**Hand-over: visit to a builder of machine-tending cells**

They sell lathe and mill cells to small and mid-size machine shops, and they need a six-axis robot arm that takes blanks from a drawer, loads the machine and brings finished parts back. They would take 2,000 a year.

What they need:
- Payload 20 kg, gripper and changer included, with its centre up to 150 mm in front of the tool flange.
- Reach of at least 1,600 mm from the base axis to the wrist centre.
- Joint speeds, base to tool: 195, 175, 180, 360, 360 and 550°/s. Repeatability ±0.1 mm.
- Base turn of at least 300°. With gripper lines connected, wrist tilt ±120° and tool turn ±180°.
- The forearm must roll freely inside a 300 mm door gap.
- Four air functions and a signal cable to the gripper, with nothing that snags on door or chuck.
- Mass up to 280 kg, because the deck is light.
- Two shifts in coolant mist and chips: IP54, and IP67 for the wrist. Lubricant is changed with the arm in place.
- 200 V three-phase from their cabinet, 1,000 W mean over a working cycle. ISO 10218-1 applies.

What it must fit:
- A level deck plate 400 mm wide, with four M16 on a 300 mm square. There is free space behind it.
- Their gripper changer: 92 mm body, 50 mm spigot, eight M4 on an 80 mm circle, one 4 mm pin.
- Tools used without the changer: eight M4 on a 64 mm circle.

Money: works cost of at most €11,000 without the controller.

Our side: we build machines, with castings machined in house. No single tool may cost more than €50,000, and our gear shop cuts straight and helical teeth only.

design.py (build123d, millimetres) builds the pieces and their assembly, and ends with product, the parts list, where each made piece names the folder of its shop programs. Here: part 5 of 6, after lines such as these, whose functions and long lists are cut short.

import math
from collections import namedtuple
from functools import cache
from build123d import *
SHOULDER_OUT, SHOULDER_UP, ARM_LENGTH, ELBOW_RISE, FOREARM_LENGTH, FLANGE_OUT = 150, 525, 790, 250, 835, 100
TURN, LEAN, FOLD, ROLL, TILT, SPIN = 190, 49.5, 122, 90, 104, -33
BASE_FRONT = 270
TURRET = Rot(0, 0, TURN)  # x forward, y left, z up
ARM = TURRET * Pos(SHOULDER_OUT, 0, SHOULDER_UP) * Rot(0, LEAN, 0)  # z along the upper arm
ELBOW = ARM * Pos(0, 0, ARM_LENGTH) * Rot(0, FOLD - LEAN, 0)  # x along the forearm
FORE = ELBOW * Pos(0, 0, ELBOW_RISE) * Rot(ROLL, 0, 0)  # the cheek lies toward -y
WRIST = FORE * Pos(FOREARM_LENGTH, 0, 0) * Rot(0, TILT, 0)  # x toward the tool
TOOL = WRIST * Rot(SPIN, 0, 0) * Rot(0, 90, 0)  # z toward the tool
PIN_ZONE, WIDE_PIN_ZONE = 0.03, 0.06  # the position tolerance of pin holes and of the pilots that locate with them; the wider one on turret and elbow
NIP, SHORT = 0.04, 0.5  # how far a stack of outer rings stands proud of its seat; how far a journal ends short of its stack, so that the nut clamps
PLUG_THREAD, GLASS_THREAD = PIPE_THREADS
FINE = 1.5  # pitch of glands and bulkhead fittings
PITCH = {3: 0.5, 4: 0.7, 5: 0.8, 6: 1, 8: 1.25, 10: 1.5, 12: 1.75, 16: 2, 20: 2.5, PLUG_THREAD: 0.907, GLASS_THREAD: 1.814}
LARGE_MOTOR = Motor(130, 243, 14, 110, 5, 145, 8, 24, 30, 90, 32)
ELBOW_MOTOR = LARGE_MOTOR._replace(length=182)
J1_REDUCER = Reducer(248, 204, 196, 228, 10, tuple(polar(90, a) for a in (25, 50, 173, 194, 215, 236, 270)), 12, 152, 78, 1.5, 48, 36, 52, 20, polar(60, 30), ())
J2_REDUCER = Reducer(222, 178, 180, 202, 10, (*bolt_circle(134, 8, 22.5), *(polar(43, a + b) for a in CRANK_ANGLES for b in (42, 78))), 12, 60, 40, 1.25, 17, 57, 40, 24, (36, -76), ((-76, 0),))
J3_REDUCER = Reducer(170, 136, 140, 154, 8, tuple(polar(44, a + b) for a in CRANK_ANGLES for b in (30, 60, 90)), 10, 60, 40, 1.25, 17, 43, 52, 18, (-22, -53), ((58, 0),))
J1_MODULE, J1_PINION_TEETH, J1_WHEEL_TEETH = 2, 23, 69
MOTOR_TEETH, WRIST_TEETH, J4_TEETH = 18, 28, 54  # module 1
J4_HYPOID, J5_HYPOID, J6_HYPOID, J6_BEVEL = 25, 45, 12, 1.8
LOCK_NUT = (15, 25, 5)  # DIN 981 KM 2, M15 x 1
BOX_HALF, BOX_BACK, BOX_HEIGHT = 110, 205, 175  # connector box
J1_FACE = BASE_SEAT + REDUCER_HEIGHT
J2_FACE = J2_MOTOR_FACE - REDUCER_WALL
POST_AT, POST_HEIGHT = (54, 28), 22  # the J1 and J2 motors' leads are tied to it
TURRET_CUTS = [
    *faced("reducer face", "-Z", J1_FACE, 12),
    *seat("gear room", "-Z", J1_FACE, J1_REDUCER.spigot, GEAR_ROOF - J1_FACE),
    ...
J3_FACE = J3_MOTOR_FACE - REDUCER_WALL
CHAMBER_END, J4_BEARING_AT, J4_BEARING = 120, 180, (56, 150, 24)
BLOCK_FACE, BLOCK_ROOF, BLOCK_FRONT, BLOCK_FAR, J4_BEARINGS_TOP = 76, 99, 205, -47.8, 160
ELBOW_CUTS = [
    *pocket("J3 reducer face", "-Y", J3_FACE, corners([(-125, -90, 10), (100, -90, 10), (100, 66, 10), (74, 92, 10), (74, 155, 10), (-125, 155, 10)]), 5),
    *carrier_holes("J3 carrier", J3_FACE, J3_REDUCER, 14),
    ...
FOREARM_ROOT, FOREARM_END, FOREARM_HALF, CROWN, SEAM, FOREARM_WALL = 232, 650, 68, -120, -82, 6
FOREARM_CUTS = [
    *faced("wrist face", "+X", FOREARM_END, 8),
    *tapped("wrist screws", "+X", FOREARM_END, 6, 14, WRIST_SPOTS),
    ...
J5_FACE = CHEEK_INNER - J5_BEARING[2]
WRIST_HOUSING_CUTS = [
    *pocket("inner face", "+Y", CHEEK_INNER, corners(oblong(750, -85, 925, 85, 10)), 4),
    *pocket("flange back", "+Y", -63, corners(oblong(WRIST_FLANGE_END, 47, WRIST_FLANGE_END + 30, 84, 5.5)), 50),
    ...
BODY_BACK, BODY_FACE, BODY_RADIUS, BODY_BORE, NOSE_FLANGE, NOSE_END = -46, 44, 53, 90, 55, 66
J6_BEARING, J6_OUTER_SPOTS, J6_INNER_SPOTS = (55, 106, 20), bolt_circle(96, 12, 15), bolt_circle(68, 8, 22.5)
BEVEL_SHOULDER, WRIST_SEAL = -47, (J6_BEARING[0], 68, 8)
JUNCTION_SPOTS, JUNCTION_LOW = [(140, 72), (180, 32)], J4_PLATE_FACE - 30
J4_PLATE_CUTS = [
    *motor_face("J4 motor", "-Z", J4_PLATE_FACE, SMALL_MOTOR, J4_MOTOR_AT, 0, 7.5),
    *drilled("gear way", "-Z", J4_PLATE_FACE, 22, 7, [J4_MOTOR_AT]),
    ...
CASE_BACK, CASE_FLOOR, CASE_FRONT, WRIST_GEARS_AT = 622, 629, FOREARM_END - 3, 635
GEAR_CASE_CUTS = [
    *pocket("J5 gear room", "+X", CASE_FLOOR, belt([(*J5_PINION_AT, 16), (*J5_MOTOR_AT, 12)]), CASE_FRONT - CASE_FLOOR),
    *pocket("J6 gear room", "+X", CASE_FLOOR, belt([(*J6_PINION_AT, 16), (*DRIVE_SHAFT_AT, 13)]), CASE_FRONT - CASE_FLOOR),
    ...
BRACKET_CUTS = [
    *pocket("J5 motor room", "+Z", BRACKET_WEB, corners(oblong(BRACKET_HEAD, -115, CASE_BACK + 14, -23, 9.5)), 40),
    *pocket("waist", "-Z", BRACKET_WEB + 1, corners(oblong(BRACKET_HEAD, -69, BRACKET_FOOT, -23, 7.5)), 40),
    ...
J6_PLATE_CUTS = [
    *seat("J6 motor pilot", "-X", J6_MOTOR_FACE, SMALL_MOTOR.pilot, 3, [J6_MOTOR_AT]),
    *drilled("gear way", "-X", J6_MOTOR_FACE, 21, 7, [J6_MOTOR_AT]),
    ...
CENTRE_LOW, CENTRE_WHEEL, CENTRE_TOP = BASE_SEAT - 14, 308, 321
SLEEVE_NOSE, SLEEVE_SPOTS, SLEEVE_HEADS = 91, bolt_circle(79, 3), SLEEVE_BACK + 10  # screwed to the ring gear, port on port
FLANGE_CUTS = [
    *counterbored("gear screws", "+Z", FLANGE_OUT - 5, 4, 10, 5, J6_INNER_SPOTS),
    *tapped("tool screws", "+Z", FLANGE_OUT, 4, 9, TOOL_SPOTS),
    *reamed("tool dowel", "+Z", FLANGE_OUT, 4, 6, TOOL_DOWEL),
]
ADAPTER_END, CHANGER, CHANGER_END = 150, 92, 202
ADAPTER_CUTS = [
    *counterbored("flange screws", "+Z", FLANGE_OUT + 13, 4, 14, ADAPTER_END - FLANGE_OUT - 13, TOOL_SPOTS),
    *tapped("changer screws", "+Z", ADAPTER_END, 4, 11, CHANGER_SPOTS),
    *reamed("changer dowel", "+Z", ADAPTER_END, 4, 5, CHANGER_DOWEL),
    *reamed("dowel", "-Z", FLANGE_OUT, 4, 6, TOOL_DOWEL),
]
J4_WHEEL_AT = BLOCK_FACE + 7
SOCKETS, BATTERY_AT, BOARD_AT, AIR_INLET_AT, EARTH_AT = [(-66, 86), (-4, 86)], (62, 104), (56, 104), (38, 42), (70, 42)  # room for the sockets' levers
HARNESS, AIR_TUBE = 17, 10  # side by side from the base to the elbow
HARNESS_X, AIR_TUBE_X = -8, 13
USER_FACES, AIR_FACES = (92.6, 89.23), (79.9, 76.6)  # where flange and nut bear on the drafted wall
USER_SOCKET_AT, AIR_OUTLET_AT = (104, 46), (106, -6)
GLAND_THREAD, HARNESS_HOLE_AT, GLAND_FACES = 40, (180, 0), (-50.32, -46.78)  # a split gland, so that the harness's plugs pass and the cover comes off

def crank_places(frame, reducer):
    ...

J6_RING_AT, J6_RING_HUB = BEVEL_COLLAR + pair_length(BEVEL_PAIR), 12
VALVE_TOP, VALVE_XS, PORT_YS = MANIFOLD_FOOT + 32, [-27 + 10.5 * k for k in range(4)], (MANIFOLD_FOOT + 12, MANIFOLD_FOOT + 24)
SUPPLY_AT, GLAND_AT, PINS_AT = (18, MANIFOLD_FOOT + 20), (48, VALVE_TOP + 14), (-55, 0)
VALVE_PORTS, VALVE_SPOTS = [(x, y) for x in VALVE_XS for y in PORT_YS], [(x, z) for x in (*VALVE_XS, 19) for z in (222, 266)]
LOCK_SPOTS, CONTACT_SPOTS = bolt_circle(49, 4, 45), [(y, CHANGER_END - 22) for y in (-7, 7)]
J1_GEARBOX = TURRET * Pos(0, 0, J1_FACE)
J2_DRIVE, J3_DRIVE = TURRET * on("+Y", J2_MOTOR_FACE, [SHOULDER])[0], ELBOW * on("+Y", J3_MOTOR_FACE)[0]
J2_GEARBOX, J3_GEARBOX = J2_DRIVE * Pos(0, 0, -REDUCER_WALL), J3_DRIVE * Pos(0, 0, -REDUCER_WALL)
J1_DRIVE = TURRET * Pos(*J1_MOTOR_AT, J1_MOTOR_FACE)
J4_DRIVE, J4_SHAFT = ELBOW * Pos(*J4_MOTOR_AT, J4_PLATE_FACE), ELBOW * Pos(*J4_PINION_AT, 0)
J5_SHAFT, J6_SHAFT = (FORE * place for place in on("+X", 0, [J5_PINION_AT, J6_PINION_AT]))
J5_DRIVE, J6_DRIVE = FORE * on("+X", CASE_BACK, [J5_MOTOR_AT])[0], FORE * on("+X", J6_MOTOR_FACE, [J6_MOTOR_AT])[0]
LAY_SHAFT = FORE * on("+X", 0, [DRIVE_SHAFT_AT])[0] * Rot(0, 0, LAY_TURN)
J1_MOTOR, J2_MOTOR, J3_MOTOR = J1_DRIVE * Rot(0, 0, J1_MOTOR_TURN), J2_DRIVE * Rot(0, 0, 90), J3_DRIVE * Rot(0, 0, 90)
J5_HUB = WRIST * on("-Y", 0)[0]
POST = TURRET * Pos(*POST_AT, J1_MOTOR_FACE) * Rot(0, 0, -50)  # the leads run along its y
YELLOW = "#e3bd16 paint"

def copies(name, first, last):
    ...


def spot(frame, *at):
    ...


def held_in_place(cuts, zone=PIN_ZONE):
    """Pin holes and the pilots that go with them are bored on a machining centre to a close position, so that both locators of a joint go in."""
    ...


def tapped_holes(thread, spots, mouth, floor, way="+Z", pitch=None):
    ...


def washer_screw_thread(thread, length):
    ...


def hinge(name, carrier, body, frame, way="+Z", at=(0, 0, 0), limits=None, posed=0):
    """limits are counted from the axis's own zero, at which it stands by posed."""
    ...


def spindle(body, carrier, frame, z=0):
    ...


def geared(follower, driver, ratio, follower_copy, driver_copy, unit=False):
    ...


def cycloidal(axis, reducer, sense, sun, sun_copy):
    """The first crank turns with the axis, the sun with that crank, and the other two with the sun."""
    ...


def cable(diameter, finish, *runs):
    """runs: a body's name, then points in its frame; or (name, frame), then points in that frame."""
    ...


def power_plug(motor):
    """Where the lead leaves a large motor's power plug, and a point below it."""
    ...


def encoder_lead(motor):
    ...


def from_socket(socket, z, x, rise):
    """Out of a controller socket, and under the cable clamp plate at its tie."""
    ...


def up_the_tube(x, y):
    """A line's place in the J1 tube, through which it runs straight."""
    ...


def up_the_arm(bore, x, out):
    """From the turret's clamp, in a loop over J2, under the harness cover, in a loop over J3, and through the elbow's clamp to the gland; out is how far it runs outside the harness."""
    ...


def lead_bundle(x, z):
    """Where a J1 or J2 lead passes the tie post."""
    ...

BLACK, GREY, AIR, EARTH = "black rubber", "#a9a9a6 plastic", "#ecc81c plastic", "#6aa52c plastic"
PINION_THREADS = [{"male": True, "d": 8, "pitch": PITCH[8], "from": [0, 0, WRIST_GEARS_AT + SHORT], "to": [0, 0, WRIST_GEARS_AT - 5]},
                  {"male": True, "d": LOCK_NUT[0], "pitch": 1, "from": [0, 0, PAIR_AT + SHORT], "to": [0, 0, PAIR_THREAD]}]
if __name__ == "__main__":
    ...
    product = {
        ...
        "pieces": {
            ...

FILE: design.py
            "J1 crank": {"bought": "hollow cycloidal reducer, 52 pins, 980 Nm rated, 2450 Nm peak", "finish": "steel", "material": "case-hardening steel 16MnCr5", "grams": 350},
            "Screw M10x60": {"bought": "ISO4762 M10x60", "finish": "blackened steel"},
            "Connector plate": {"folder": "connector_plate", "material": "mild steel S235", "finish": "#3b3b39 paint"},
            "Standoff": {"bought": "STANDOFF M3x8"},
            "Battery board": {"folder": "battery_board", "material": "FR4", "finish": "green"},
            "Controller socket": {"bought": "heavy-duty panel socket size 16B, keyed, modular insert, 400 V 40 A", "finish": "grey paint", "material": "aluminium A380", "grams": 220},
            "Battery box": {"bought": "battery box with four C cells, 6 V", "finish": "black plastic", "material": "ABS", "grams": 360},
            "Screw M4x8": {"bought": "ISO4762 M4x8", "finish": "blackened steel"},
            "Earth screw": {"bought": "ISO4762 M4x8", "finish": "zinc steel"},
            "Earth nut": {"bought": "ISO4035 M4", "finish": "zinc steel"},
            "Cable clamp plate": {"folder": "cable_clamp_plate", "material": "steel DC01", "finish": "zinc steel"},
            "Screw M4x6": {"bought": "cap screw ISO 4762 M4 x 6 with captive ribbed locking washer", "finish": "blackened steel", "material": "bolt steel 23MnB4", "threads": washer_screw_thread(4, 6)},
            "Air inlet": {"bought": "bulkhead air coupling M16 x 1.5 for 10 mm tube", "finish": "brass", "material": "brass C360", "grams": 35, "threads": [{"male": True, "d": 16, "pitch": FINE, "from": [0, 0, 0], "to": [0, 0, -15]}]},
            "Nut M16": {"bought": "ISO4035 M16x1.5"},
            "Screw M6x12": {"bought": "ISO4762 M6x12", "finish": "blackened steel"},
            "Washer screw M6x14": {"bought": "cap screw ISO 4762 M6 x 14 with captive ribbed locking washer", "finish": "blackened steel", "material": "bolt steel 23MnB4", "threads": washer_screw_thread(6, 14)},
            "Centre gear": {"folder": "centre_gear", "material": "case-hardening steel 16MnCr5", "finish": "steel"},
            "Bearing 6809 inner ring": {"bought": "deep groove ball bearing 6809 C3, 45 x 58 x 7", "finish": "steel", "material": "bearing steel 100Cr6", "grams": 20},
            "Bearing 6809 outer ring": {"bought": "deep groove ball bearing 6809 C3, 45 x 58 x 7", "finish": "steel", "material": "bearing steel 100Cr6", "grams": 20},
            "Turret": {"folder": "turret", "material": "ductile iron", "finish": YELLOW},
            "Circlip 45": {"bought": "retaining ring DIN 471, 45 x 1.75", "finish": "blackened steel", "material": "spring steel", "grams": 8, "flexible": True},
            "Dowel 10x24": {"bought": "ISO2338 10x24"},
            "Diamond pin 10x24": {"bought": "diamond locating pin 10 x 24, shank r6, head f7, hardened and ground", "finish": "steel", "material": "bearing steel 100Cr6"},
            "J1 stop dog": {"folder": "j1_stop_dog", "material": "mild steel S235", "finish": "blackened steel"},

            "Screw M12x80": {"bought": "ISO4762 M12x80", "finish": "blackened steel"},
            "Tie post": {"bought": "screw-on post for cable ties, 16 x 16 x 22", "finish": "black plastic", "material": "PA6", "grams": 4},
            "Screw M6x14": {"bought": "ISO4762 M6x14", "finish": "blackened steel"},
            "O-ring 107x2": {"bought": "ORING 107x2"},
            "Screw M12x55": {"bought": "ISO4762 M12x55", "finish": "blackened steel"},
            "Cable tube": {"folder": "cable_tube", "material": "steel C45", "finish": "blackened steel"},
            "Screw M4x12": {"bought": "ISO4762 M4x12", "finish": "blackened steel"},
            "Pipe plug": {"bought": "hexagon socket pipe plug DIN 906 R1/8", "finish": "zinc steel", "material": "free-cutting steel 11SMnPb30", "grams": 3, "threads": [{"male": True, "d": PLUG_THREAD, "pitch": PITCH[PLUG_THREAD], "from": [0, 0, 0], "to": [0, 0, -8]}]},
            "Harness clamp half": {"bought": "half of a twin cable clamp for 17 and 10 mm", "finish": "black plastic", "material": "PP", "grams": 22},
            "Screw M6x40": {"bought": "ISO4762 M6x40", "finish": "blackened steel"},
            "Large motor housing": {"bought": "AC servo motor 130 frame, 200 V 2.7 kW 12 Nm 4000 rpm, with 24 V brake and absolute encoder", "finish": "black paint", "material": "aluminium A380", "grams": 3000},
            "Large motor stator": {"bought": "AC servo motor 130 frame, 200 V 2.7 kW 12 Nm 4000 rpm, with 24 V brake and absolute encoder", "finish": "copper", "material": "copper", "grams": 5200},
            "Large motor seal": {"bought": "AC servo motor 130 frame, 200 V 2.7 kW 12 Nm 4000 rpm, with 24 V brake and absolute encoder", "finish": "black rubber", "material": "rubber NBR", "grams": 8},
            "Large motor rotor": {"bought": "AC servo motor 130 frame, 200 V 2.7 kW 12 Nm 4000 rpm, with 24 V brake and absolute encoder", "finish": "steel", "material": "steel C45", "grams": 2900, "threads": tapped_holes(6, [(0, 0)], -LARGE_MOTOR.shaft_length, 15 - LARGE_MOTOR.shaft_length)},
            "Large motor bearing": {"bought": "AC servo motor 130 frame, 200 V 2.7 kW 12 Nm 4000 rpm, with 24 V brake and absolute encoder", "finish": "steel", "material": "bearing steel 100Cr6", "grams": 130},
            "Large motor brake": {"bought": "AC servo motor 130 frame, 200 V 2.7 kW 12 Nm 4000 rpm, with 24 V brake and absolute encoder", "finish": "zinc steel", "material": "mild steel S235", "grams": 1500},
            "Large motor encoder cap": {"bought": "AC servo motor 130 frame, 200 V 2.7 kW 12 Nm 4000 rpm, with 24 V brake and absolute encoder", "finish": "#c22f35 plastic", "material": "PBT-GF30", "grams": 260},
            "Large motor encoder board": {"bought": "AC servo motor 130 frame, 200 V 2.7 kW 12 Nm 4000 rpm, with 24 V brake and absolute encoder", "finish": "green plastic", "material": "FR4", "grams": 25},
            "Large motor encoder plug": {"bought": "AC servo motor 130 frame, 200 V 2.7 kW 12 Nm 4000 rpm, with 24 V brake and absolute encoder", "finish": "black plastic", "material": "PA6", "grams": 30},
            "J1 pinion": {"folder": "j1_pinion", "material": "case-hardening steel 16MnCr5", "finish": "steel"},
            "Screw M8x25": {"bought": "ISO4762 M8x25", "finish": "blackened steel"},
            "Upper arm": {"folder": "upper_arm", "material": "aluminium A356", "finish": YELLOW},
            "J2 reducer case": {"bought": "cycloidal reducer, 40 pins, 1225 Nm rated, 3060 Nm peak", "finish": "blackened steel", "material": "alloy steel 42CrMo4", "grams": 5200},
            "J2 reducer carrier": {"bought": "cycloidal reducer, 40 pins, 1225 Nm rated, 3060 Nm peak", "finish": "blackened steel", "material": "alloy steel 42CrMo4", "grams": 4900, "threads": tapped_holes(J2_REDUCER.carrier_screw, J2_REDUCER.carrier_spots, 0, -20)},
            "J2 cycloid disc": {"bought": "cycloidal reducer, 40 pins, 1225 Nm rated, 3060 Nm peak", "finish": "steel", "material": "bearing steel 100Cr6", "grams": 1500},
            "J2 crank": {"bought": "cycloidal reducer, 40 pins, 1225 Nm rated, 3060 Nm peak", "finish": "steel", "material": "case-hardening steel 16MnCr5", "grams": 400},
            "J3 reducer case": {"bought": "cycloidal reducer, 52 pins, 600 Nm rated, 1500 Nm peak", "finish": "blackened steel", "material": "alloy steel 42CrMo4", "grams": 3000},
            "J3 reducer carrier": {"bought": "cycloidal reducer, 52 pins, 600 Nm rated, 1500 Nm peak", "finish": "blackened steel", "material": "alloy steel 42CrMo4", "grams": 2700, "threads": tapped_holes(J3_REDUCER.carrier_screw, J3_REDUCER.carrier_spots, 0, -20)},
            "J3 cycloid disc": {"bought": "cycloidal reducer, 52 pins, 600 Nm rated, 1500 Nm peak", "finish": "steel", "material": "bearing steel 100Cr6", "grams": 800},
            "J3 crank": {"bought": "cycloidal reducer, 52 pins, 600 Nm rated, 1500 Nm peak", "finish": "steel", "material": "case-hardening steel 16MnCr5", "grams": 220},
            "Screw M8x60": {"bought": "ISO4762 M8x60", "finish": "blackened steel"},
            "J2 stop buffer": {"bought": "steel-cored stop buffer 52 x 30", "finish": "black plastic", "material": "PA6", "grams": 150},
            "Screw M12x30": {"bought": "ISO4762 M12x30", "finish": "blackened steel"},
            "Harness cover": {"folder": "harness_cover", "material": "steel DC01", "finish": YELLOW},
            "Harness grip": {"folder": "harness_grip", "material": "rubber NBR", "finish": "black rubber"},
            "Input pinion": {"folder": "input_pinion", "material": "case-hardening steel 16MnCr5", "finish": "steel"},
            "Screw M6x90": {"bought": "ISO4762 M6x90", "finish": "blackened steel"},
            "Elbow housing": {"folder": "elbow_housing", "material": "aluminium A356", "finish": YELLOW},
            "Lip seal 100x120x10": {"bought": "radial lip seal 100x120x10", "finish": "black rubber", "material": "rubber NBR"},
            "J4 bearing outer ring": {"bought": "four-point ball bearing with bolted rings, 56 x 150 x 24", "finish": "blackened steel", "material": "bearing steel 100Cr6", "grams": 1350},
            "J4 bearing inner ring": {"bought": "four-point ball bearing with bolted rings, 56 x 150 x 24", "finish": "blackened steel", "material": "bearing steel 100Cr6", "grams": 1250},
            "Screw M6x35": {"bought": "ISO4762 M6x35", "finish": "blackened steel"},
            "Forearm": {"folder": "forearm", "material": "aluminium A356", "finish": YELLOW},
            "Wear sleeve": {"bought": "thin wear sleeve for a 100 mm lip seal", "finish": "steel", "material": "stainless steel 304", "grams": 12},
            "Conduit bush": {"bought": "rubber bush 37 x 50 x 10 for a 36 mm conduit", "finish": "black rubber", "material": "rubber NBR", "grams": 11},
            "Conduit grip": {"bought": "rubber bush 35.5 x 50 x 20 that grips a 36 mm conduit", "finish": "black rubber", "material": "rubber NBR", "grams": 24},
            "Forearm liner": {"folder": "forearm_liner", "material": "aluminium 6061-T6", "finish": "aluminium"},
            "J4 ring gear": {"bought": "hypoid reducer set 25:1, lapped pair", "finish": "steel", "material": "case-hardening steel 16MnCr5", "grams": 820, "threads": tapped_holes(5, SLEEVE_SPOTS, 10, 0)},
            "Screw M8x50": {"bought": "ISO4762 M8x50", "finish": "blackened steel"},
            "J4 hypoid pinion": {"bought": "hypoid reducer set 25:1, lapped pair", "finish": "steel", "material": "case-hardening steel 16MnCr5", "grams": 230, "threads": [{"male": True, "d": 10, "pitch": PITCH[10], "from": [0, 0, J4_WHEEL_AT + SHORT], "to": [0, 0, J4_WHEEL_AT - 6]}]},
            "Bearing 7003 inner ring": {"bought": "angular contact ball bearing 7003, 17 x 35 x 10, matched set of four, two and two back to back", "finish": "steel", "material": "bearing steel 100Cr6", "grams": 16},
            "Bearing 7003 outer ring": {"bought": "angular contact ball bearing 7003, 17 x 35 x 10, matched set of four, two and two back to back", "finish": "steel", "material": "bearing steel 100Cr6", "grams": 21},
            "J4 spacer": {"folder": "j4_spacer", "material": "steel C45", "finish": "steel"},
            "J4 outer spacer": {"folder": "j4_outer_spacer", "material": "steel C45", "finish": "steel"},
            "J4 retainer": {"folder": "j4_retainer", "material": "steel DC01", "finish": "blackened steel"},
            "Screw M4x10": {"bought": "ISO4762 M4x10", "finish": "blackened steel"},
            "Washer screw M4x10": {"bought": "cap screw ISO 4762 M4 x 10 with captive ribbed locking washer", "finish": "blackened steel", "material": "bolt steel 23MnB4", "threads": washer_screw_thread(4, 10)},
            "J4 wheel": {"folder": "j4_wheel", "material": "case-hardening steel 16MnCr5", "finish": "steel"},
            "Nut M10": {"bought": "ISO4035 M10"},
            "Dowel 4x12": {"bought": "ISO2338 4x12"},
            "Diamond pin 4x12": {"bought": "diamond locating pin 4 x 12, shank r6, head f7, hardened and ground", "finish": "steel", "material": "bearing steel 100Cr6"},
            "J4 motor plate": {"folder": "j4_motor_plate", "material": "aluminium 6061-T6", "finish": "aluminium"},
            "Motor cover seal": {"bought": "self-adhesive closed-cell foam strip 6 x 5", "finish": "black rubber", "material": "foam", "grams": 3},
            "Screw M5x16": {"bought": "ISO4762 M5x16", "finish": "blackened steel"},
            "Small motor housing": {"bought": "AC servo motor 60 frame, 200 V 0.5 kW 1 Nm 5000 rpm, with 24 V brake and absolute encoder", "finish": "black paint", "material": "aluminium A380", "grams": 330},
            "Small motor stator": {"bought": "AC servo motor 60 frame, 200 V 0.5 kW 1 Nm 5000 rpm, with 24 V brake and absolute encoder", "finish": "copper", "material": "copper", "grams": 480},
            "Small motor seal": {"bought": "AC servo motor 60 frame, 200 V 0.5 kW 1 Nm 5000 rpm, with 24 V brake and absolute encoder", "finish": "black rubber", "material": "rubber NBR", "grams": 1},
            "Small motor rotor": {"bought": "AC servo motor 60 frame, 200 V 0.5 kW 1 Nm 5000 rpm, with 24 V brake and absolute encoder", "finish": "steel", "material": "steel C45", "grams": 260},
            "Small motor bearing": {"bought": "AC servo motor 60 frame, 200 V 0.5 kW 1 Nm 5000 rpm, with 24 V brake and absolute encoder", "finish": "steel", "material": "bearing steel 100Cr6", "grams": 15},
            "Small motor brake": {"bought": "AC servo motor 60 frame, 200 V 0.5 kW 1 Nm 5000 rpm, with 24 V brake and absolute encoder", "finish": "zinc steel", "material": "mild steel S235", "grams": 150},
            "Small motor encoder cap": {"bought": "AC servo motor 60 frame, 200 V 0.5 kW 1 Nm 5000 rpm, with 24 V brake and absolute encoder", "finish": "#c22f35 plastic", "material": "PBT-GF30", "grams": 35},
            "Small motor encoder board": {"bought": "AC servo motor 60 frame, 200 V 0.5 kW 1 Nm 5000 rpm, with 24 V brake and absolute encoder", "finish": "green plastic", "material": "FR4", "grams": 8},
            "Motor gear": {"folder": "motor_gear", "material": "case-hardening steel 16MnCr5", "finish": "steel"},
            "Harness junction": {"bought": "block of six keyed couplings: 6 poles 250 V 30 A, three of 6 poles 250 V 10 A, two of 24 poles 30 V 2 A", "finish": "black plastic", "material": "PA6", "grams": 110},
            "Screw M4x25": {"bought": "ISO4762 M4x25", "finish": "blackened steel"},
            "Lip seal 140x160x12": {"bought": "radial lip seal 140x160x12", "finish": "black rubber", "material": "rubber NBR"},
            "J4 pipe": {"folder": "j4_pipe", "material": "steel C45", "finish": "blackened steel"},
            "Chamber sleeve": {"folder": "chamber_sleeve", "material": "aluminium 6061-T6", "finish": "aluminium"},
            "Chamber cover": {"folder": "chamber_cover", "material": "aluminium 6061-T6", "finish": "#1c1c1c paint"},
            "Lip seal 70x85x8": {"bought": "radial lip seal 70x85x8", "finish": "black rubber", "material": "rubber NBR"},
            "Screw M4x16": {"bought": "ISO4762 M4x16", "finish": "blackened steel"},
            "Sight glass": {"bought": "oil sight glass G1/2", "finish": YELLOW, "material": "brass C360", "grams": 25, "threads": [{"male": True, "d": GLASS_THREAD, "pitch": PITCH[GLASS_THREAD], "from": [0, 0, 0], "to": [0, 0, -9]}]},
            "Sight window": {"bought": "oil sight glass G1/2", "finish": "#3a2018 plastic", "material": "glass", "grams": 3},
            "Inlet plate": {"folder": "inlet_plate", "material": "aluminium 5052-H32", "finish": "#1c1c1c paint"},
            "Inlet grommet": {"bought": "slit rubber grommet 25 for an 18 mm sleeve", "finish": "black rubber", "material": "rubber NBR", "grams": 6},
            "Screw M5x8": {"bought": "ISO4762 M5x8", "finish": "blackened steel"},
            "Wrist housing": {"folder": "wrist_housing", "material": "aluminium A356", "finish": YELLOW},
            "J5 bearing outer ring": {"bought": "sealed crossed-roller bearing with bolted rings, 54 x 124 x 16", "finish": "blackened steel", "material": "bearing steel 100Cr6", "grams": 620},
            "J5 bearing inner ring": {"bought": "sealed crossed-roller bearing with bolted rings, 54 x 124 x 16", "finish": "blackened steel", "material": "bearing steel 100Cr6", "grams": 500},
            "Screw M5x18": {"bought": "ISO4762 M5x18", "finish": "blackened steel"},
            "Wrist body": {"folder": "wrist_body", "material": "aluminium A356", "finish": YELLOW},
            "J6 bevel pinion": {"bought": "spiral bevel reducer set 1.8:1, lapped pair", "finish": "steel", "material": "case-hardening steel 16MnCr5", "grams": 200, "threads": [{"male": True, "d": LOCK_NUT[0], "pitch": 1, "from": [0, 0, J6_RING_AT + J6_RING_HUB - SHORT], "to": [0, 0, J6_RING_AT + J6_RING_HUB + LOCK_NUT[2] + 1]}]},
            "Bearing 32004 cone": {"bought": "taper roller bearings 32004 X, 20 x 42 x 15, preloaded pair with spacers", "finish": "steel", "material": "bearing steel 100Cr6", "grams": 62},
            "Bearing 32004 cup": {"bought": "taper roller bearings 32004 X, 20 x 42 x 15, preloaded pair with spacers", "finish": "steel", "material": "bearing steel 100Cr6", "grams": 36},
            "Bearing 32004 cone spacer": {"bought": "taper roller bearings 32004 X, 20 x 42 x 15, preloaded pair with spacers", "finish": "steel", "material": "bearing steel 100Cr6", "grams": 5},
            "Bearing 32004 cup spacer": {"bought": "taper roller bearings 32004 X, 20 x 42 x 15, preloaded pair with spacers", "finish": "steel", "material": "bearing steel 100Cr6", "grams": 9},
            "Lip seal 55x68x8": {"bought": "radial lip seal 55x68x8", "finish": "black rubber", "material": "rubber NBR"},
            "Wrist nose": {"folder": "wrist_nose", "material": "aluminium 6061-T6", "finish": YELLOW},
            "J6 bearing outer ring": {"bought": "sealed crossed-roller bearing with bolted rings, 55 x 106 x 20", "finish": "blackened steel", "material": "bearing steel 100Cr6", "grams": 460},
            "J6 bearing inner ring": {"bought": "sealed crossed-roller bearing with bolted rings, 55 x 106 x 20", "finish": "blackened steel", "material": "bearing steel 100Cr6", "grams": 470},
            "Tool flange": {"folder": "tool_flange", "material": "alloy steel 42CrMo4", "finish": "blackened steel"},
            "J6 bevel ring": {"bought": "spiral bevel reducer set 1.8:1, lapped pair", "finish": "steel", "material": "case-hardening steel 16MnCr5", "grams": 850, "threads": tapped_holes(4, J6_INNER_SPOTS, NOSE_END, NOSE_END - 13)},
            "Screw M4x40": {"bought": "ISO4762 M4x40", "finish": "blackened steel"},
            "Screw M5x20": {"bought": "ISO4762 M5x20", "finish": "blackened steel"},
            "J5 ring gear": {"bought": "hypoid reducer set 45:1, right hand, lapped pair", "finish": "steel", "material": "case-hardening steel 16MnCr5", "grams": 380},
            "Screw M5x30": {"bought": "ISO4762 M5x30", "finish": "blackened steel"},
            "J6 ring gear": {"bought": "hypoid reducer set 12:1, left hand, lapped pair", "finish": "steel", "material": "case-hardening steel 16MnCr5", "grams": 120},
            "Lock nut KM2": {"bought": "self-locking slotted nut DIN 981 KM 2, M15 x 1", "finish": "steel", "material": "steel C45", "grams": 10, "threads": [{"male": False, "d": LOCK_NUT[0], "pitch": 1, "from": [0, 0, 0], "to": [0, 0, LOCK_NUT[2]]}]},
            "Bearing 30202 cone": {"bought": "taper roller bearings 30202, 15 x 35 x 11.75, preloaded pair with spacers", "finish": "steel", "material": "bearing steel 100Cr6", "grams": 33},
            "Bearing 30202 cup": {"bought": "taper roller bearings 30202, 15 x 35 x 11.75, preloaded pair with spacers", "finish": "steel", "material": "bearing steel 100Cr6", "grams": 22},
            "Bearing 30202 cone spacer": {"bought": "taper roller bearings 30202, 15 x 35 x 11.75, preloaded pair with spacers", "finish": "steel", "material": "bearing steel 100Cr6", "grams": 28},
            "Bearing 30202 cup spacer": {"bought": "taper roller bearings 30202, 15 x 35 x 11.75, preloaded pair with spacers", "finish": "steel", "material": "bearing steel 100Cr6", "grams": 52},
            "J5 hypoid pinion": {"bought": "hypoid reducer set 45:1, right hand, lapped pair", "finish": "steel", "material": "case-hardening steel 16MnCr5", "grams": 240, "threads": PINION_THREADS},
            "Bearing 6001 inner ring": {"bought": "BEARING 6001"},
            "Bearing 6001 outer ring": {"bought": "BEARING 6001"},
            "Pinion sleeve": {"folder": "pinion_sleeve", "material": "aluminium 6061-T6", "finish": "aluminium"},
            "Lip seal 14x26x7": {"bought": "radial lip seal 14x26x7", "finish": "black rubber", "material": "rubber NBR"},
            "O-ring 32x1.5": {"bought": "ORING 32x1.5"},
            "J6 hypoid pinion": {"bought": "hypoid reducer set 12:1, left hand, lapped pair", "finish": "steel", "material": "case-hardening steel 16MnCr5", "grams": 240, "threads": PINION_THREADS},
            "Pinion retainer": {"folder": "pinion_retainer", "material": "steel DC01", "finish": "blackened steel"},
            "Retainer screw": {"bought": "button head screw ISO 7380 M4 x 12 with captive ribbed locking washer", "finish": "blackened steel", "material": "bolt steel 23MnB4", "threads": washer_screw_thread(4, 12)},
            "Screw M3x8": {"bought": "ISO4762 M3x8", "finish": "blackened steel"},
            "Wrist wheel": {"folder": "wrist_wheel", "material": "case-hardening steel 16MnCr5", "finish": "steel"},
            "Nut M8": {"bought": "ISO4035 M8"},
            "Dowel 4x16": {"bought": "ISO2338 4x16"},
            "Diamond pin 4x16": {"bought": "diamond locating pin 4 x 16, shank r6, head f7, hardened and ground", "finish": "steel", "material": "bearing steel 100Cr6"},
            "Dowel 6x16": {"bought": "ISO2338 6x16"},
            "Diamond pin 6x16": {"bought": "diamond locating pin 6 x 16, shank r6, head f7, hardened and ground", "finish": "steel", "material": "bearing steel 100Cr6"},
            "Gear case": {"folder": "gear_case", "material": "aluminium 6061-T6", "finish": "aluminium"},
            "Shaft bracket": {"folder": "shaft_bracket", "material": "aluminium 6061-T6", "finish": "aluminium"},
            "Drive shaft": {"folder": "drive_shaft", "material": "alloy steel 42CrMo4", "finish": "steel"},
            "Bearing 6800 inner ring": {"bought": "BEARING 6800"},
            "Bearing 6800 outer ring": {"bought": "BEARING 6800"},
            "Key 3x3x7": {"bought": "parallel key DIN 6885 A 3 x 3 x 7", "finish": "steel", "material": "steel C45", "grams": 0.5},
            "Key 2x2x6": {"bought": "parallel key DIN 6885 A 2 x 2 x 6", "finish": "steel", "material": "steel C45", "grams": 0.2},
            "Shaft wheel": {"folder": "shaft_wheel", "material": "case-hardening steel 16MnCr5", "finish": "steel"},
            "J6 motor plate": {"folder": "j6_motor_plate", "material": "aluminium 6061-T6", "finish": "aluminium"},
            "Screw M4x20": {"bought": "ISO4762 M4x20", "finish": "blackened steel"},
            "Screw M4x35": {"bought": "ISO4762 M4x35", "finish": "blackened steel"},
            "Screw M5x50": {"bought": "ISO4762 M5x50", "finish": "blackened steel"},
            "Cheek cover": {"folder": "cheek_cover", "material": "aluminium A356", "finish": YELLOW},
            "Forearm cover": {"folder": "forearm_cover", "material": "aluminium A356", "finish": YELLOW},
            "Cover gasket": {"folder": "cover_gasket", "material": "rubber NBR", "finish": "black rubber"},
            "End gasket": {"folder": "end_gasket", "material": "rubber NBR", "finish": "black rubber"},
            "Leak test screw": {"bought": "ISO7380 M4x6", "finish": "blackened steel"},
            "Hatch gasket": {"folder": "hatch_gasket", "material": "rubber NBR", "finish": "black rubber"},
            "Hatch": {"folder": "hatch", "material": "steel DC01", "finish": YELLOW},
            "Motor cover": {"folder": "motor_cover", "material": "ABS", "finish": "#e3bd16 plastic"},
            "User socket": {"bought": "round panel socket with its plug, keyed, 24 poles 24 V 2 A", "finish": "black plastic", "material": "PA6", "grams": 20, "threads": [{"male": True, "d": 24, "pitch": FINE, "from": [0, 0, 0], "to": [0, 0, -11]}]},
            "Lock nut M24": {"bought": "lock nut M24 x 1.5", "finish": "black plastic", "material": "PA6", "grams": 2, "threads": [{"male": False, "d": 24, "pitch": FINE, "from": [0, 0, 0], "to": [0, 0, 6]}]},
            "Air elbow": {"bought": "push-in bulkhead elbow for 10 mm tube", "finish": "#d9d6cf plastic", "material": "PBT-GF30", "grams": 18, "threads": [{"male": True, "d": 12, "pitch": FINE, "from": [0, 0, 0], "to": [0, 0, -11]}]},
            "Nut M12x1.5": {"bought": "ISO4035 M12x1.5"},
            "Harness gland": {"bought": "split right-angle cable gland M40 x 1.5, with slit seals for 17 and 10 mm", "finish": "black plastic", "material": "PA6", "grams": 55, "threads": [{"male": True, "d": GLAND_THREAD, "pitch": FINE, "from": [0, 0, 0], "to": [0, 0, -9]}]},
            "Lock nut M40": {"bought": "lock nut M40 x 1.5", "finish": "black plastic", "material": "PA6", "grams": 4, "threads": [{"male": False, "d": GLAND_THREAD, "pitch": FINE, "from": [0, 0, 0], "to": [0, 0, 5]}]},
            "Lead grommet": {"bought": "slit rubber grommet 32 for 10 and 6 mm", "finish": "black rubber", "material": "rubber NBR", "grams": 8},
            "Duct grommet": {"bought": "slit rubber grommet 25 for 18 and 3 mm", "finish": "black rubber", "material": "rubber NBR", "grams": 3},
            "Washer M6": {"bought": "large washer 6.4 x 18 x 1.6", "finish": YELLOW, "material": "mild steel S235", "grams": 3},
            "Washer M10": {"bought": "ISO7089 M10", "finish": "blackened steel"},
            "Screw M10x30": {"bought": "ISO4762 M10x30", "finish": "blackened steel"},
            "Elbow motor housing": {"bought": "AC servo motor 130 frame, 200 V 1.8 kW 8 Nm 4000 rpm, with 24 V brake and absolute encoder", "finish": "black paint", "material": "aluminium A380", "grams": 2400},
            "Elbow motor stator": {"bought": "AC servo motor 130 frame, 200 V 1.8 kW 8 Nm 4000 rpm, with 24 V brake and absolute encoder", "finish": "copper", "material": "copper", "grams": 3100},
            "Elbow motor seal": {"bought": "AC servo motor 130 frame, 200 V 1.8 kW 8 Nm 4000 rpm, with 24 V brake and absolute encoder", "finish": "black rubber", "material": "rubber NBR", "grams": 8},
            "Elbow motor rotor": {"bought": "AC servo motor 130 frame, 200 V 1.8 kW 8 Nm 4000 rpm, with 24 V brake and absolute encoder", "finish": "steel", "material": "steel C45", "grams": 1900, "threads": tapped_holes(6, [(0, 0)], -ELBOW_MOTOR.shaft_length, 15 - ELBOW_MOTOR.shaft_length)},
            "Elbow motor bearing": {"bought": "AC servo motor 130 frame, 200 V 1.8 kW 8 Nm 4000 rpm, with 24 V brake and absolute encoder", "finish": "steel", "material": "bearing steel 100Cr6", "grams": 130},
            "Elbow motor brake": {"bought": "AC servo motor 130 frame, 200 V 1.8 kW 8 Nm 4000 rpm, with 24 V brake and absolute encoder", "finish": "zinc steel", "material": "mild steel S235", "grams": 1500},
            "Elbow motor encoder cap": {"bought": "AC servo motor 130 frame, 200 V 1.8 kW 8 Nm 4000 rpm, with 24 V brake and absolute encoder", "finish": "#c22f35 plastic", "material": "PBT-GF30", "grams": 260},
            "Elbow motor encoder board": {"bought": "AC servo motor 130 frame, 200 V 1.8 kW 8 Nm 4000 rpm, with 24 V brake and absolute encoder", "finish": "green plastic", "material": "FR4", "grams": 25},
            "Elbow motor encoder plug": {"bought": "AC servo motor 130 frame, 200 V 1.8 kW 8 Nm 4000 rpm, with 24 V brake and absolute encoder", "finish": "black plastic", "material": "PA6", "grams": 30},
            "Valve bracket": {"folder": "valve_bracket", "material": "mild steel S235", "finish": YELLOW},
            "Bracket screw": {"bought": "cap screw ISO 4762 M6 x 12 with captive ribbed locking washer", "finish": "zinc steel", "material": "bolt steel 23MnB4", "threads": washer_screw_thread(6, 12)},
            "Manifold base": {"bought": "valve manifold with four 5/2 solenoid valves, 24 V 1 W, 6 bar", "finish": "#b9b9b6 paint", "material": "aluminium A380", "grams": 620, "threads": tapped_holes(3, VALVE_SPOTS, VALVE_TOP, VALVE_TOP - 8, "+Y") + tapped_holes(5, VALVE_PORTS, 206, 214) + tapped_holes(12, [SUPPLY_AT], 206, 218, pitch=FINE) + tapped_holes(16, [GLAND_AT], 205, 221, pitch=FINE)},
            "Solenoid valve": {"bought": "valve manifold with four 5/2 solenoid valves, 24 V 1 W, 6 bar", "finish": "#d5d4cc plastic", "material": "PBT-GF30", "grams": 65},
            "Supply block": {"bought": "valve manifold with four 5/2 solenoid valves, 24 V 1 W, 6 bar", "finish": "black plastic", "material": "PBT-GF30", "grams": 50},
            "Valve fitting": {"bought": "valve manifold with four 5/2 solenoid valves, 24 V 1 W, 6 bar", "finish": "chrome", "material": "brass C360", "grams": 4, "threads": [{"male": True, "d": 5, "pitch": PITCH[5], "from": [0, 0, 0], "to": [0, 0, -5]}]},
            "Supply fitting": {"bought": "valve manifold with four 5/2 solenoid valves, 24 V 1 W, 6 bar", "finish": "chrome", "material": "brass C360", "grams": 14, "threads": [{"male": True, "d": 12, "pitch": FINE, "from": [0, 0, 0], "to": [0, 0, -5]}]},
            "Manifold gland": {"bought": "valve manifold with four 5/2 solenoid valves, 24 V 1 W, 6 bar", "finish": "black plastic", "material": "PA6", "grams": 10, "threads": [{"male": True, "d": 16, "pitch": FINE, "from": [0, 0, 0], "to": [0, 0, -14]}]},
            "Manifold plug": {"bought": "valve manifold with four 5/2 solenoid valves, 24 V 1 W, 6 bar", "finish": "white plastic", "material": "PA6", "grams": 20},
            "Valve screw": {"bought": "ISO4762 M3x20", "finish": "zinc steel"},
            "Manifold screw": {"bought": "ISO4762 M4x14", "finish": "zinc steel"},
            "Diamond pin 4x10": {"bought": "diamond locating pin 4 x 10, shank r6, head f7, hardened and ground", "finish": "steel", "material": "bearing steel 100Cr6"},
            "Changer adapter": {"folder": "changer_adapter", "material": "aluminium 6061-T6", "finish": "#1c1c1c paint"},
            "Changer body": {"bought": "pneumatic gripper changer, robot side, 92 mm, with 19-pin contact block 24 V", "finish": "#1c1c1c paint", "material": "aluminium 6061-T6", "grams": 620, "threads": tapped_holes(3, LOCK_SPOTS, CHANGER_END - 3, CHANGER_END - 10) + tapped_holes(4, CONTACT_SPOTS, -42, -32, "+X")},
            "Changer lock": {"bought": "pneumatic gripper changer, robot side, 92 mm, with 19-pin contact block 24 V", "finish": "steel", "material": "stainless steel 420", "grams": 130},
            "Contact block": {"bought": "pneumatic gripper changer, robot side, 92 mm, with 19-pin contact block 24 V", "finish": "black plastic", "material": "acetal (POM)", "grams": 70},
            "Contact pins": {"bought": "pneumatic gripper changer, robot side, 92 mm, with 19-pin contact block 24 V", "finish": "brass", "material": "brass C360", "grams": 8},
        },
        "bodies": {
            "base": ["Air inlet-1", "Cable guard-1", "Pipe plug-9", *copies("Anchor bolt", 1, 4), "Base-1", "Battery board-1", "Battery box-1", "Cable clamp plate-1", "Connector plate-1", "Controller socket-1", "Controller socket-2", "Earth nut-1", "Earth screw-1", "J1 reducer case-1", "J1 stop screw-1", "Lip seal 44x60x7-1", "Nut M16-1", *copies("Screw M10x60", 1, 12), *copies("Screw M3x8", 1, 4), "Screw M4x6-1", "Screw M4x6-2", *copies("Screw M4x8", 1, 12), *copies("Washer screw M6x14", 1, 6), *copies("Standoff", 1, 4)],
            "turret": ["Cable guard-2", "Circlip 45-1", "Dowel 10x24-1", "Diamond pin 10x24-1", "Large motor seal-1", "Large motor seal-2", "O-ring 107x2-1", "O-ring 107x2-2", "Pipe plug-10", "Screw M12x80-1", "Screw M12x80-2", "Screw M6x14-1", "Tie post-1", "Bearing 6809 inner ring-1", "Bearing 6809 inner ring-2", "Cable tube-1", "Harness clamp half-1", "Harness clamp half-2", "J1 cycloid disc-1", "J1 cycloid disc-2", "J1 reducer carrier-1", "J1 stop dog-1", "J2 cycloid disc-1", "J2 cycloid disc-2", "J2 reducer carrier-1", *copies("Large motor bearing", 1, 4), "Large motor brake-1", "Large motor brake-2", "Large motor encoder board-1", "Large motor encoder board-2", "Large motor encoder cap-1", "Large motor encoder cap-2", "Large motor encoder plug-1", "Large motor encoder plug-2", "Large motor housing-1", "Large motor housing-2", "Large motor stator-1", "Large motor stator-2", "Pipe plug-1", "Pipe plug-2", *copies("Screw M12x30", 2, 15), *copies("Screw M12x55", 1, 7), *copies("Screw M4x10", 1, 3), "Screw M6x40-1", "Screw M6x40-2", *copies("Screw M8x25", 1, 8), "Turret-1"],
            "upper arm": ["Harness cover-1", "Harness grip-1", "Harness grip-2", "J2 reducer case-1", "J2 stop buffer-1", "J3 reducer case-1", *copies("Pipe plug", 3, 6), *copies("Screw M10x60", 13, 24), "Screw M12x30-1", *copies("Washer screw M6x14", 7, 10), *copies("Screw M8x60", 1, 12), "Upper arm-1"],
            "elbow": ["Air elbow-1", "Diamond pin 10x24-2", "Duct grommet-1", "Elbow motor seal-1", "Harness clamp half-3", "Harness clamp half-4", "J4 outer spacer-1", "Motor cover seal-1", "O-ring 107x2-3", "Pipe plug-11", "Pipe plug-12", "Screw M5x8-2", "Screw M6x40-3", "Screw M6x40-4", "Small motor seal-1", *copies("Washer M10", 1, 9), *copies("Bearing 7003 outer ring", 1, 4), "Bracket screw-1", "Bracket screw-2", "Chamber cover-1", "Dowel 4x12-1", "Diamond pin 4x12-1", "Elbow housing-1", "Elbow motor bearing-1", "Elbow motor bearing-2", "Elbow motor brake-1", "Elbow motor encoder board-1", "Elbow motor encoder cap-1", "Elbow motor encoder plug-1", "Elbow motor housing-1", "Elbow motor stator-1", "Harness gland-1", "Lock nut M40-1", "Lead grommet-1", "Harness junction-1", "Inlet grommet-1", "Inlet plate-1", "J3 cycloid disc-1", "J3 cycloid disc-2", "J3 reducer carrier-1", "J4 bearing outer ring-1", "J4 motor plate-1", "J4 retainer-1", "Lip seal 100x120x10-1", "Lip seal 140x160x12-1", "Lip seal 70x85x8-1", "Lock nut M24-1", "Manifold base-1", "Manifold gland-1", "Manifold plug-1", *copies("Manifold screw", 1, 4), "Motor cover-1", "Nut M12x1.5-1", "Pipe plug-7", *copies("Screw M10x30", 1, 9), *copies("Washer screw M4x10", 1, 3), "Screw M4x10-4", "Screw M4x10-5", *copies("Screw M4x12", 1, 4), *copies("Screw M4x16", 1, 8), "Screw M4x25-1", "Screw M4x25-2", *copies("Screw M5x16", 1, 4), "Screw M5x8-1", *copies("Screw M6x12", 1, 3), *copies("Screw M6x35", 1, 8), *copies("Screw M8x25", 9, 12), "Sight glass-1", "Sight window-1", "Small motor bearing-1", "Small motor bearing-2", "Small motor brake-1", "Small motor encoder board-1", "Small motor encoder cap-1", "Small motor housing-1", "Small motor stator-1", *copies("Solenoid valve", 1, 4), "Supply block-1", "Supply fitting-1", "User socket-1", "Valve bracket-1", *copies("Valve fitting", 1, 8), *copies("Valve screw", 1, 10), *copies("Washer M6", 1, 3)],
            "forearm": [*copies("Bearing 30202 cup", 1, 4), "Bearing 30202 cup spacer-1", "Bearing 30202 cup spacer-2", "Bearing 6001 outer ring-1", "Bearing 6001 outer ring-2", "Pinion sleeve-1", "Pinion sleeve-2", *copies("Lip seal 14x26x7", 1, 2), *copies("O-ring 32x1.5", 1, 2), "Cover gasket-1", "End gasket-1", "Leak test screw-1", "Forearm liner-1", "Dowel 4x12-2", *copies("Diamond pin 4x12", 2, 3), "Small motor seal-2", "Small motor seal-3", "Bearing 6800 outer ring-1", "Bearing 6800 outer ring-2", "Chamber sleeve-1", "Cheek cover-1", "Conduit bush-1", "Dowel 4x16-1", "Diamond pin 4x16-1", "Dowel 6x16-1", "Diamond pin 6x16-1", "Forearm-1", "Forearm cover-1", "Gear case-1", "Hatch-1", "Hatch gasket-1", "J4 bearing inner ring-1", "J4 pipe-1", "J4 ring gear-1", "J5 bearing outer ring-1", "J6 motor plate-1", "Pinion retainer-1", "Pipe plug-8", *copies("Retainer screw", 1, 4), *copies("Washer screw M4x10", 4, 7), *copies("Screw M4x12", 5, 19), *copies("Screw M4x20", 1, 3), "Screw M4x35-1", "Screw M4x35-2", *copies("Screw M5x50", 1, 5), *copies("Screw M4x10", 6, 12), *copies("Screw M5x18", 1, 7), *copies("Screw M6x35", 9, 12), *copies("Screw M8x50", 1, 8), "Shaft bracket-1", *copies("Small motor bearing", 3, 6), "Small motor brake-2", "Small motor brake-3", "Small motor encoder board-2", "Small motor encoder board-3", "Small motor encoder cap-2", "Small motor encoder cap-3", "Small motor housing-2", "Small motor housing-3", "Small motor stator-2", "Small motor stator-3", "Wear sleeve-1", "Wrist housing-1"],
            "wrist": ["Bearing 32004 cup-1", "Bearing 32004 cup-2", "Bearing 32004 cup spacer-1", "Pipe plug-13", "J5 bearing inner ring-1", "J5 ring gear-1", "J6 bearing outer ring-1", "Lip seal 55x68x8-1", *copies("Screw M4x25", 3, 14), *copies("Screw M5x20", 1, 8), *copies("Screw M5x30", 1, 8), "Wrist body-1", "Wrist nose-1"],
            "flange": ["Changer adapter-1", "Changer body-1", "Changer lock-1", "Conduit grip-1", "Contact block-1", "Contact pins-1", "Diamond pin 4x10-1", "Diamond pin 4x10-2", "Screw M4x16-9", "Screw M4x16-10", "J6 bearing inner ring-1", "J6 bevel ring-1", *copies("Screw M3x8", 5, 8), *copies("Screw M4x20", 4, 11), *copies("Screw M4x25", 15, 22), *copies("Screw M4x40", 1, 8), "Tool flange-1"],
            "J1 crank 1": ["J1 crank-1"],
            "J1 crank 2": ["J1 crank-2"],
            "J1 crank 3": ["J1 crank-3"],
            "centre gear": ["Bearing 6809 outer ring-1", "Bearing 6809 outer ring-2", "Centre gear-1"],
            "J1 rotor": ["J1 pinion-1", "Large motor rotor-1"],
            "J2 crank 1": ["J2 crank-1"],
            "J2 crank 2": ["J2 crank-2"],
            "J2 crank 3": ["J2 crank-3"],
            "J3 crank 1": ["J3 crank-1"],
            "J3 crank 2": ["J3 crank-2"],
            "J3 crank 3": ["J3 crank-3"],
            "J2 rotor": ["Input pinion-1", "Large motor rotor-2", "Screw M6x90-1"],
            "J4 pinion": [*copies("Bearing 7003 inner ring", 1, 4), "J4 hypoid pinion-1", "J4 spacer-1", "J4 wheel-1", "Nut M10-1"],
            "J4 rotor": ["Motor gear-1", "Small motor rotor-1"],
            "bevel shaft": ["Bearing 32004 cone-1", "Bearing 32004 cone-2", "Bearing 32004 cone spacer-1", "J6 bevel pinion-1", "J6 ring gear-1", "Lock nut KM2-1"],
            "J5 pinion": ["Bearing 30202 cone-1", "Bearing 30202 cone-2", "Bearing 30202 cone spacer-1", "Bearing 6001 inner ring-1", "J5 hypoid pinion-1", "Lock nut KM2-2", "Nut M8-1", "Wrist wheel-1"],
            "J6 pinion": ["Bearing 30202 cone-3", "Bearing 30202 cone-4", "Bearing 30202 cone spacer-2", "Bearing 6001 inner ring-2", "J6 hypoid pinion-1", "Lock nut KM2-3", "Nut M8-2", "Wrist wheel-2"],
            "J5 rotor": ["Motor gear-2", "Small motor rotor-2"],
            "drive shaft": ["Bearing 6800 inner ring-1", "Bearing 6800 inner ring-2", "Drive shaft-1", "Key 2x2x6-1", "Key 3x3x7-1", "Motor gear-4", "Shaft wheel-1"],
            "J6 rotor": ["Motor gear-3", "Small motor rotor-3"],
            "J3 rotor": ["Elbow motor rotor-1", "Input pinion-2", "Screw M6x90-2"],
        },
        # "press" on bearing rings, lip seals, small dowels and keys: they are drawn at nominal size, and their catalogue tolerances add to the fit
        # "glue" is retaining compound in a keyed hub and under the wear sleeve, the chamber sleeve and the liner, and contact adhesive on the harness grips, the foam strip and the end gasket.
        "joins": [
            ["Lip seal 44x60x7-1", "Base-1", "press"], ["Standoff-1", "Connector plate-1", "press"],
            ["Standoff-2", "Connector plate-1", "press"], ["Standoff-3", "Connector plate-1", "press"],
            ["Standoff-4", "Connector plate-1", "press"], ["Bearing 6809 outer ring-1", "Centre gear-1", "press"],
            ["Bearing 6809 outer ring-2", "Centre gear-1", "press"], ["J1 pinion-1", "Large motor rotor-1", "glue"],
            ["Harness grip-1", "Harness cover-1", "glue"], ["Harness grip-2", "Harness cover-1", "glue"],
            ["Lip seal 100x120x10-1", "Elbow housing-1", "press"], ["Wear sleeve-1", "Forearm-1", "glue"],
            ["Bearing 7003 inner ring-1", "J4 hypoid pinion-1", "press"], ["Bearing 7003 outer ring-1", "Elbow housing-1", "press"],
            ["Bearing 7003 inner ring-2", "J4 hypoid pinion-1", "press"], ["Bearing 7003 outer ring-2", "Elbow housing-1", "press"],
            ["Bearing 7003 inner ring-3", "J4 hypoid pinion-1", "press"], ["Bearing 7003 outer ring-3", "Elbow housing-1", "press"],
            ["Bearing 7003 inner ring-4", "J4 hypoid pinion-1", "press"], ["Bearing 7003 outer ring-4", "Elbow housing-1", "press"],
            ["Dowel 4x12-1", "Elbow housing-1", "press"], ["Diamond pin 4x12-1", "Elbow housing-1", "press"],
            ["Motor gear-1", "Small motor rotor-1", "glue"], ["Lip seal 140x160x12-1", "Elbow housing-1", "press"],
            ["Lip seal 70x85x8-1", "Chamber cover-1", "press"], ["Inlet grommet-1", "Inlet plate-1", "press"],
            ["Lip seal 55x68x8-1", "Wrist body-1", "press"], ["Conduit grip-1", "Tool flange-1", "press"],
            ["Dowel 4x16-1", "Wrist housing-1", "press"], ["Diamond pin 4x16-1", "Wrist housing-1", "press"],
            ["Dowel 6x16-1", "Wrist housing-1", "press"], ["Diamond pin 6x16-1", "Wrist housing-1", "press"],
            ["Motor gear-2", "Small motor rotor-2", "glue"], ["Bearing 6800 inner ring-1", "Drive shaft-1", "press"],
            ["Bearing 6800 inner ring-2", "Drive shaft-1", "press"], ["Key 3x3x7-1", "Drive shaft-1", "press"],
            ["Key 2x2x6-1", "Drive shaft-1", "press"], ["Shaft wheel-1", "Drive shaft-1", "glue"],
            ["Motor gear-3", "Small motor rotor-3", "glue"], ["Motor gear-4", "Drive shaft-1", "glue"],
            ["Manifold plug-1", "Manifold base-1", "press"], ["Diamond pin 4x10-1", "Tool flange-1", "press"],
            ["Cable guard-1", "Base-1", "press"],
            ["Cable guard-2", "Turret-1", "press"], ["Dowel 10x24-1", "Turret-1", "press"],
            ["Diamond pin 10x24-1", "Turret-1", "press"], ["Diamond pin 10x24-2", "Elbow housing-1", "press"],
            ["Chamber sleeve-1", "J4 pipe-1", "glue"], ["Forearm liner-1", "Forearm-1", "glue"],
            ["Conduit bush-1", "Forearm liner-1", "press"], ["Motor cover seal-1", "J4 motor plate-1", "glue"],
            ["End gasket-1", "Forearm-1", "glue"], ["Lead grommet-1", "Motor cover-1", "press"],
            ["Duct grommet-1", "Elbow housing-1", "press"], ["Diamond pin 4x12-2", "Gear case-1", "press"],
            ["Dowel 4x12-2", "Shaft bracket-1", "press"], ["Diamond pin 4x12-3", "Shaft bracket-1", "press"],
            ["Diamond pin 4x10-2", "Changer adapter-1", "press"], ["Bearing 32004 cone-1", "J6 bevel pinion-1", "press"],
            ["Bearing 32004 cup-1", "Wrist body-1", "press"],
            ["Bearing 32004 cup-2", "Wrist body-1", "press"], ["Bearing 30202 cone-1", "J5 hypoid pinion-1", "press"],
            ["Bearing 30202 cone-2", "J5 hypoid pinion-1", "press"], ["Bearing 30202 cone-3", "J6 hypoid pinion-1", "press"],
            ["Bearing 30202 cone-4", "J6 hypoid pinion-1", "press"], ["Bearing 6001 inner ring-1", "J5 hypoid pinion-1", "press"],
            ["Bearing 6001 inner ring-2", "J6 hypoid pinion-1", "press"],
            ["Lip seal 14x26x7-1", "Pinion sleeve-1", "press"], ["Lip seal 14x26x7-2", "Pinion sleeve-2", "press"],
        ],

        # Each range is the axis's whole range. The controller keeps the arm off its own base and the deck, and with the conduit and the changer fitted it
        #   holds J5 to 280 and J6 to 540 degrees. It counts J3's 458 degrees from the level, and keeps the forearm between -215 and 90 of square to the upper arm;
        #   here the whole 458 are counted from the upper arm, simplified. J1 has its hard stops at 171 to either side, J2 at -102 and 163.
        "joints": [
            hinge("J1", "base", "turret", TURRET, at=(0, 0, J1_FACE - 30), limits=(-170, 170), posed=TURN - BASE_FRONT),
            hinge("J2", "turret", "upper arm", ARM, "+Y", (0, J2_FACE - 30, 0), (-100, 160), LEAN),
            hinge("J3", "upper arm", "elbow", ELBOW, "+Y", (0, J3_FACE - 30, 0), (-273, 185), FOLD - LEAN),
            hinge("J4", "elbow", "forearm", FORE, "+X", (J4_BEARING_AT + 12, 0, 0), (-200, 200), ROLL),
            hinge("J5", "forearm", "wrist", WRIST, "+Y", (0, J5_FACE + 8, 0), (-180, 180), TILT),
            hinge("J6", "wrist", "flange", TOOL, "+Z", (0, 0, NOSE_END + 10), (-450, 450), SPIN),
            spindle("centre gear", "turret", TURRET, CENTRE_TOP - 3), spindle("J1 rotor", "turret", J1_DRIVE, 8),
            spindle("J2 rotor", "turret", J2_DRIVE, 8), spindle("J3 rotor", "elbow", J3_DRIVE, 8),
            *[spindle(f"{axis} crank {k}", carrier, place, -18) for axis, carrier, frame, reducer in
              (("J1", "turret", J1_GEARBOX, J1_REDUCER), ("J2", "turret", J2_GEARBOX, J2_REDUCER), ("J3", "elbow", J3_GEARBOX, J3_REDUCER)) for k, place in enumerate(crank_places(frame, reducer), 1)],
            spindle("J4 pinion", "elbow", J4_SHAFT, BLOCK_ROOF + 5), spindle("J4 rotor", "elbow", J4_DRIVE, -3),
            spindle("J5 pinion", "forearm", J5_SHAFT, FOREARM_END + 4), spindle("J5 rotor", "forearm", J5_DRIVE, -3),
            spindle("bevel shaft", "wrist", J5_HUB, 6 - BEVEL_SHOULDER), spindle("J6 pinion", "forearm", J6_SHAFT, FOREARM_END + 4),
            spindle("drive shaft", "forearm", LAY_SHAFT, CASE_BACK - 2), spindle("J6 rotor", "forearm", J6_DRIVE, -3),
        ],
        # The hypoid and bevel "units" are bought as lapped pairs without a housing; ground shims behind the pinions set their backlash, and are left out
        "couples": [
            *cycloidal("J1", J1_REDUCER, -1, "centre gear", "Centre gear-1"),
            geared("J1 rotor", "centre gear", -J1_WHEEL_TEETH / J1_PINION_TEETH, "J1 pinion-1", "Centre gear-1"),
            *cycloidal("J2", J2_REDUCER, 1, "J2 rotor", "Input pinion-1"),
            *cycloidal("J3", J3_REDUCER, -1, "J3 rotor", "Input pinion-2"),
            geared("J4 pinion", "J4", J4_HYPOID, "J4 hypoid pinion-1", "J4 ring gear-1", True),
            geared("J4 rotor", "J4 pinion", -J4_TEETH / MOTOR_TEETH, "Motor gear-1", "J4 wheel-1"),
            geared("J5 pinion", "J5", J5_HYPOID, "J5 hypoid pinion-1", "J5 ring gear-1", True),
            geared("J5 rotor", "J5 pinion", -WRIST_TEETH / MOTOR_TEETH, "Motor gear-2", "Wrist wheel-1"),
            geared("bevel shaft", "J6", -J6_BEVEL, "J6 bevel pinion-1", "J6 bevel ring-1", True),
            geared("J6 pinion", "bevel shaft", -J6_HYPOID, "J6 hypoid pinion-1", "J6 ring gear-1", True),
            geared("drive shaft", "J6 pinion", -WRIST_TEETH / MOTOR_TEETH, "Motor gear-4", "Wrist wheel-2"),
            geared("J6 rotor", "drive shaft", -WRIST_TEETH / MOTOR_TEETH, "Motor gear-3", "Shaft wheel-1"),
        ],
        "drives": [
            {"joint": "J1", "by": ["Large motor stator-1", "Large motor rotor-1"], "rated": 980, "peak": 2450, "speed": 195, "brake": True},  # 12 Nm x 117, held to the reducer's rating
            {"joint": "J2", "by": ["Large motor stator-2", "Large motor rotor-2"], "rated": 1225, "peak": 3060, "speed": 175, "brake": True},  # 12 Nm x 134, likewise
            {"joint": "J3", "by": ["Elbow motor stator-1", "Elbow motor rotor-1"], "rated": 600, "peak": 1500, "speed": 180, "brake": True},  # 8 Nm x 132, likewise
            {"joint": "J4", "by": ["Small motor stator-1", "Small motor rotor-1"], "rated": 60, "peak": 190, "speed": 360, "brake": True},  # 1 Nm x 75 x 0.8
            {"joint": "J5", "by": ["Small motor stator-2", "Small motor rotor-2"], "rated": 56, "peak": 180, "speed": 360, "brake": True},  # 1 Nm x 70 x 0.8
            {"joint": "J6", "by": ["Small motor stator-3", "Small motor rotor-3"], "rated": 39, "peak": 125, "speed": 550, "brake": True, "with": "J5"},  # 1 Nm x 52 x 0.75
        ],
        "tolerances": {"Turret": held_in_place(TURRET_CUTS, WIDE_PIN_ZONE), "Elbow housing": held_in_place(ELBOW_CUTS, WIDE_PIN_ZONE), **{name: held_in_place(cuts) for name, cuts in (
            ("J4 motor plate", J4_PLATE_CUTS), ("Forearm", FOREARM_CUTS), ("Wrist housing", WRIST_HOUSING_CUTS), ("Gear case", GEAR_CASE_CUTS),
            ("Shaft bracket", BRACKET_CUTS), ("J6 motor plate", J6_PLATE_CUTS), ("Tool flange", FLANGE_CUTS), ("Changer adapter", ADAPTER_CUTS))}},
        "tools": [{"on": "Tool flange-1", "at": spot(TOOL, 0, 0, FLANGE_OUT), "payload_kg": 20}],
        # The controller's cabinet holds the amplifiers, the brake outputs and the two-channel stop circuit, whose contactors cut the amplifiers' supply.
        # Rails: 200 V three-phase from the six fused amplifiers, 40 A peak for J1 and J2, 30 A for J3 (2.5 mm2), 10 A for J4 to J6 (0.75 mm2); 24 V 4 A for the six brakes;
        #   5 V 2 A for the six encoders; 24 V 2 A for valves and changer; 6 V 1 mA from the battery box, through the battery board's fuse, for the encoders' counts;
        #   6 bar air by the inlet on the same plate. Every power lead has an earth core; base and elbow have an earth screw of their own.
        # First socket: motor, brake and encoder of J1 and J2, each by its own leads. Second socket: the arm harness, to the junction in the motor cover; from there
        #   the J3 leads, the J4 lead, the user socket's lead, and the J5 and J6 cables, which share a sleeve as far as the inlet. These two are flat, 7 x 14, with
        #   four power, two brake and six screened encoder cores each; they spiral round the J4 pipe with slack for 530 degrees. Every lead has a plug of its own at the junction.
        "cables": [
            cable(12, BLACK, *from_socket(0, 118, -55.5, 135.5), (-46, 102, 124), (-20, 51, 121), (-12, 2, 154), (-8, -10, 184), *up_the_tube(-8, -10.5), (13, 10, 341), (26, 15, 357), *lead_bundle(-6, 6), (72, 70, 362), (54, 122, 356), (30, 170, 362), ("turret", J1_MOTOR), *power_plug(LARGE_MOTOR)[::-1]),
            cable(12, BLACK, *from_socket(0, 104, -43, 135.5), (-38, 103, 133), (-21, 56, 147), (-12, 24, 168), (-9, 12, 190), *up_the_tube(-8, 10.5), (12, -7, 342), (27, 2, 359), *lead_bundle(6, 6), (98, 62, 366), (137, 82, 393), ("turret", J2_MOTOR), *power_plug(LARGE_MOTOR)[::-1]),
            cable(6, BLACK, *from_socket(0, 90, -33.5, 138.5), (-32, 112, 137), (-4, 48, 167), (4, 20, 186), *up_the_tube(4, 15.5), (1, -16, 350), (8, -3, 367), *lead_bundle(-3, 15), (80, 76, 366), (50, 136, 348), (8, 172, 350), ("turret", J1_MOTOR), (88, 20, 70), (90, 28, 200), (105, 14, 238), *encoder_lead(LARGE_MOTOR)[::-1]),
            cable(6, BLACK, *from_socket(0, 80, -33.5, 132), (-28, 99, 128), (-1, 25, 119), (6, -10, 165), *up_the_tube(4, -15.5), (-7, 12, 360), (24, 9, 381), *lead_bundle(3, 15), (92, 70, 382), (110, 130, 394), ("turret", J2_MOTOR), (112, 26, 226), *encoder_lead(LARGE_MOTOR)[::-1]),
            cable(2, BLACK, ("turret", POST), *[(x, 0, POST_HEIGHT + z) for x, z in ((0, -4.5), (9, -4), (13.5, 6), (7, 18), (-7, 18), (-13.5, 6), (-9, -4), (0, -4.5))]),  # tie
            cable(HARNESS, BLACK, *from_socket(1, 112, -20, 133), (-16, 100, 130), (7, 57, 139), (9, 22, 156), (10, 4, 182), *up_the_tube(10.5, 0), (-14, -7, 345), (-26, -23, 363), (-44, -45, 369), *up_the_arm(0, HARNESS_X, 0), (178, -30, -5), (181, -19, -20), (185, 21, -31), (180, 49, -11), (166, 52, JUNCTION_LOW)),
            cable(AIR_TUBE, BLACK, "base", *[(AIR_INLET_AT[0], y, AIR_INLET_AT[1]) for y in (BOX_BACK - 10, 170)], (19, 110, 66), (-3, 63, 113), (-8, 28, 148), (-4, 4, 182), *up_the_tube(-4, 0), (1, 1, 360), (-15, -17, 387), (-33, -52, 386), *up_the_arm(1, AIR_TUBE_X, 15),
                  (198, -6, -10), (193, 21, -7), (179, 35, -7), (159, 41, -12), (138, 41, -13), (118, 51, -11), (AIR_OUTLET_AT[0], AIR_FACES[0] - 11, AIR_OUTLET_AT[1])),
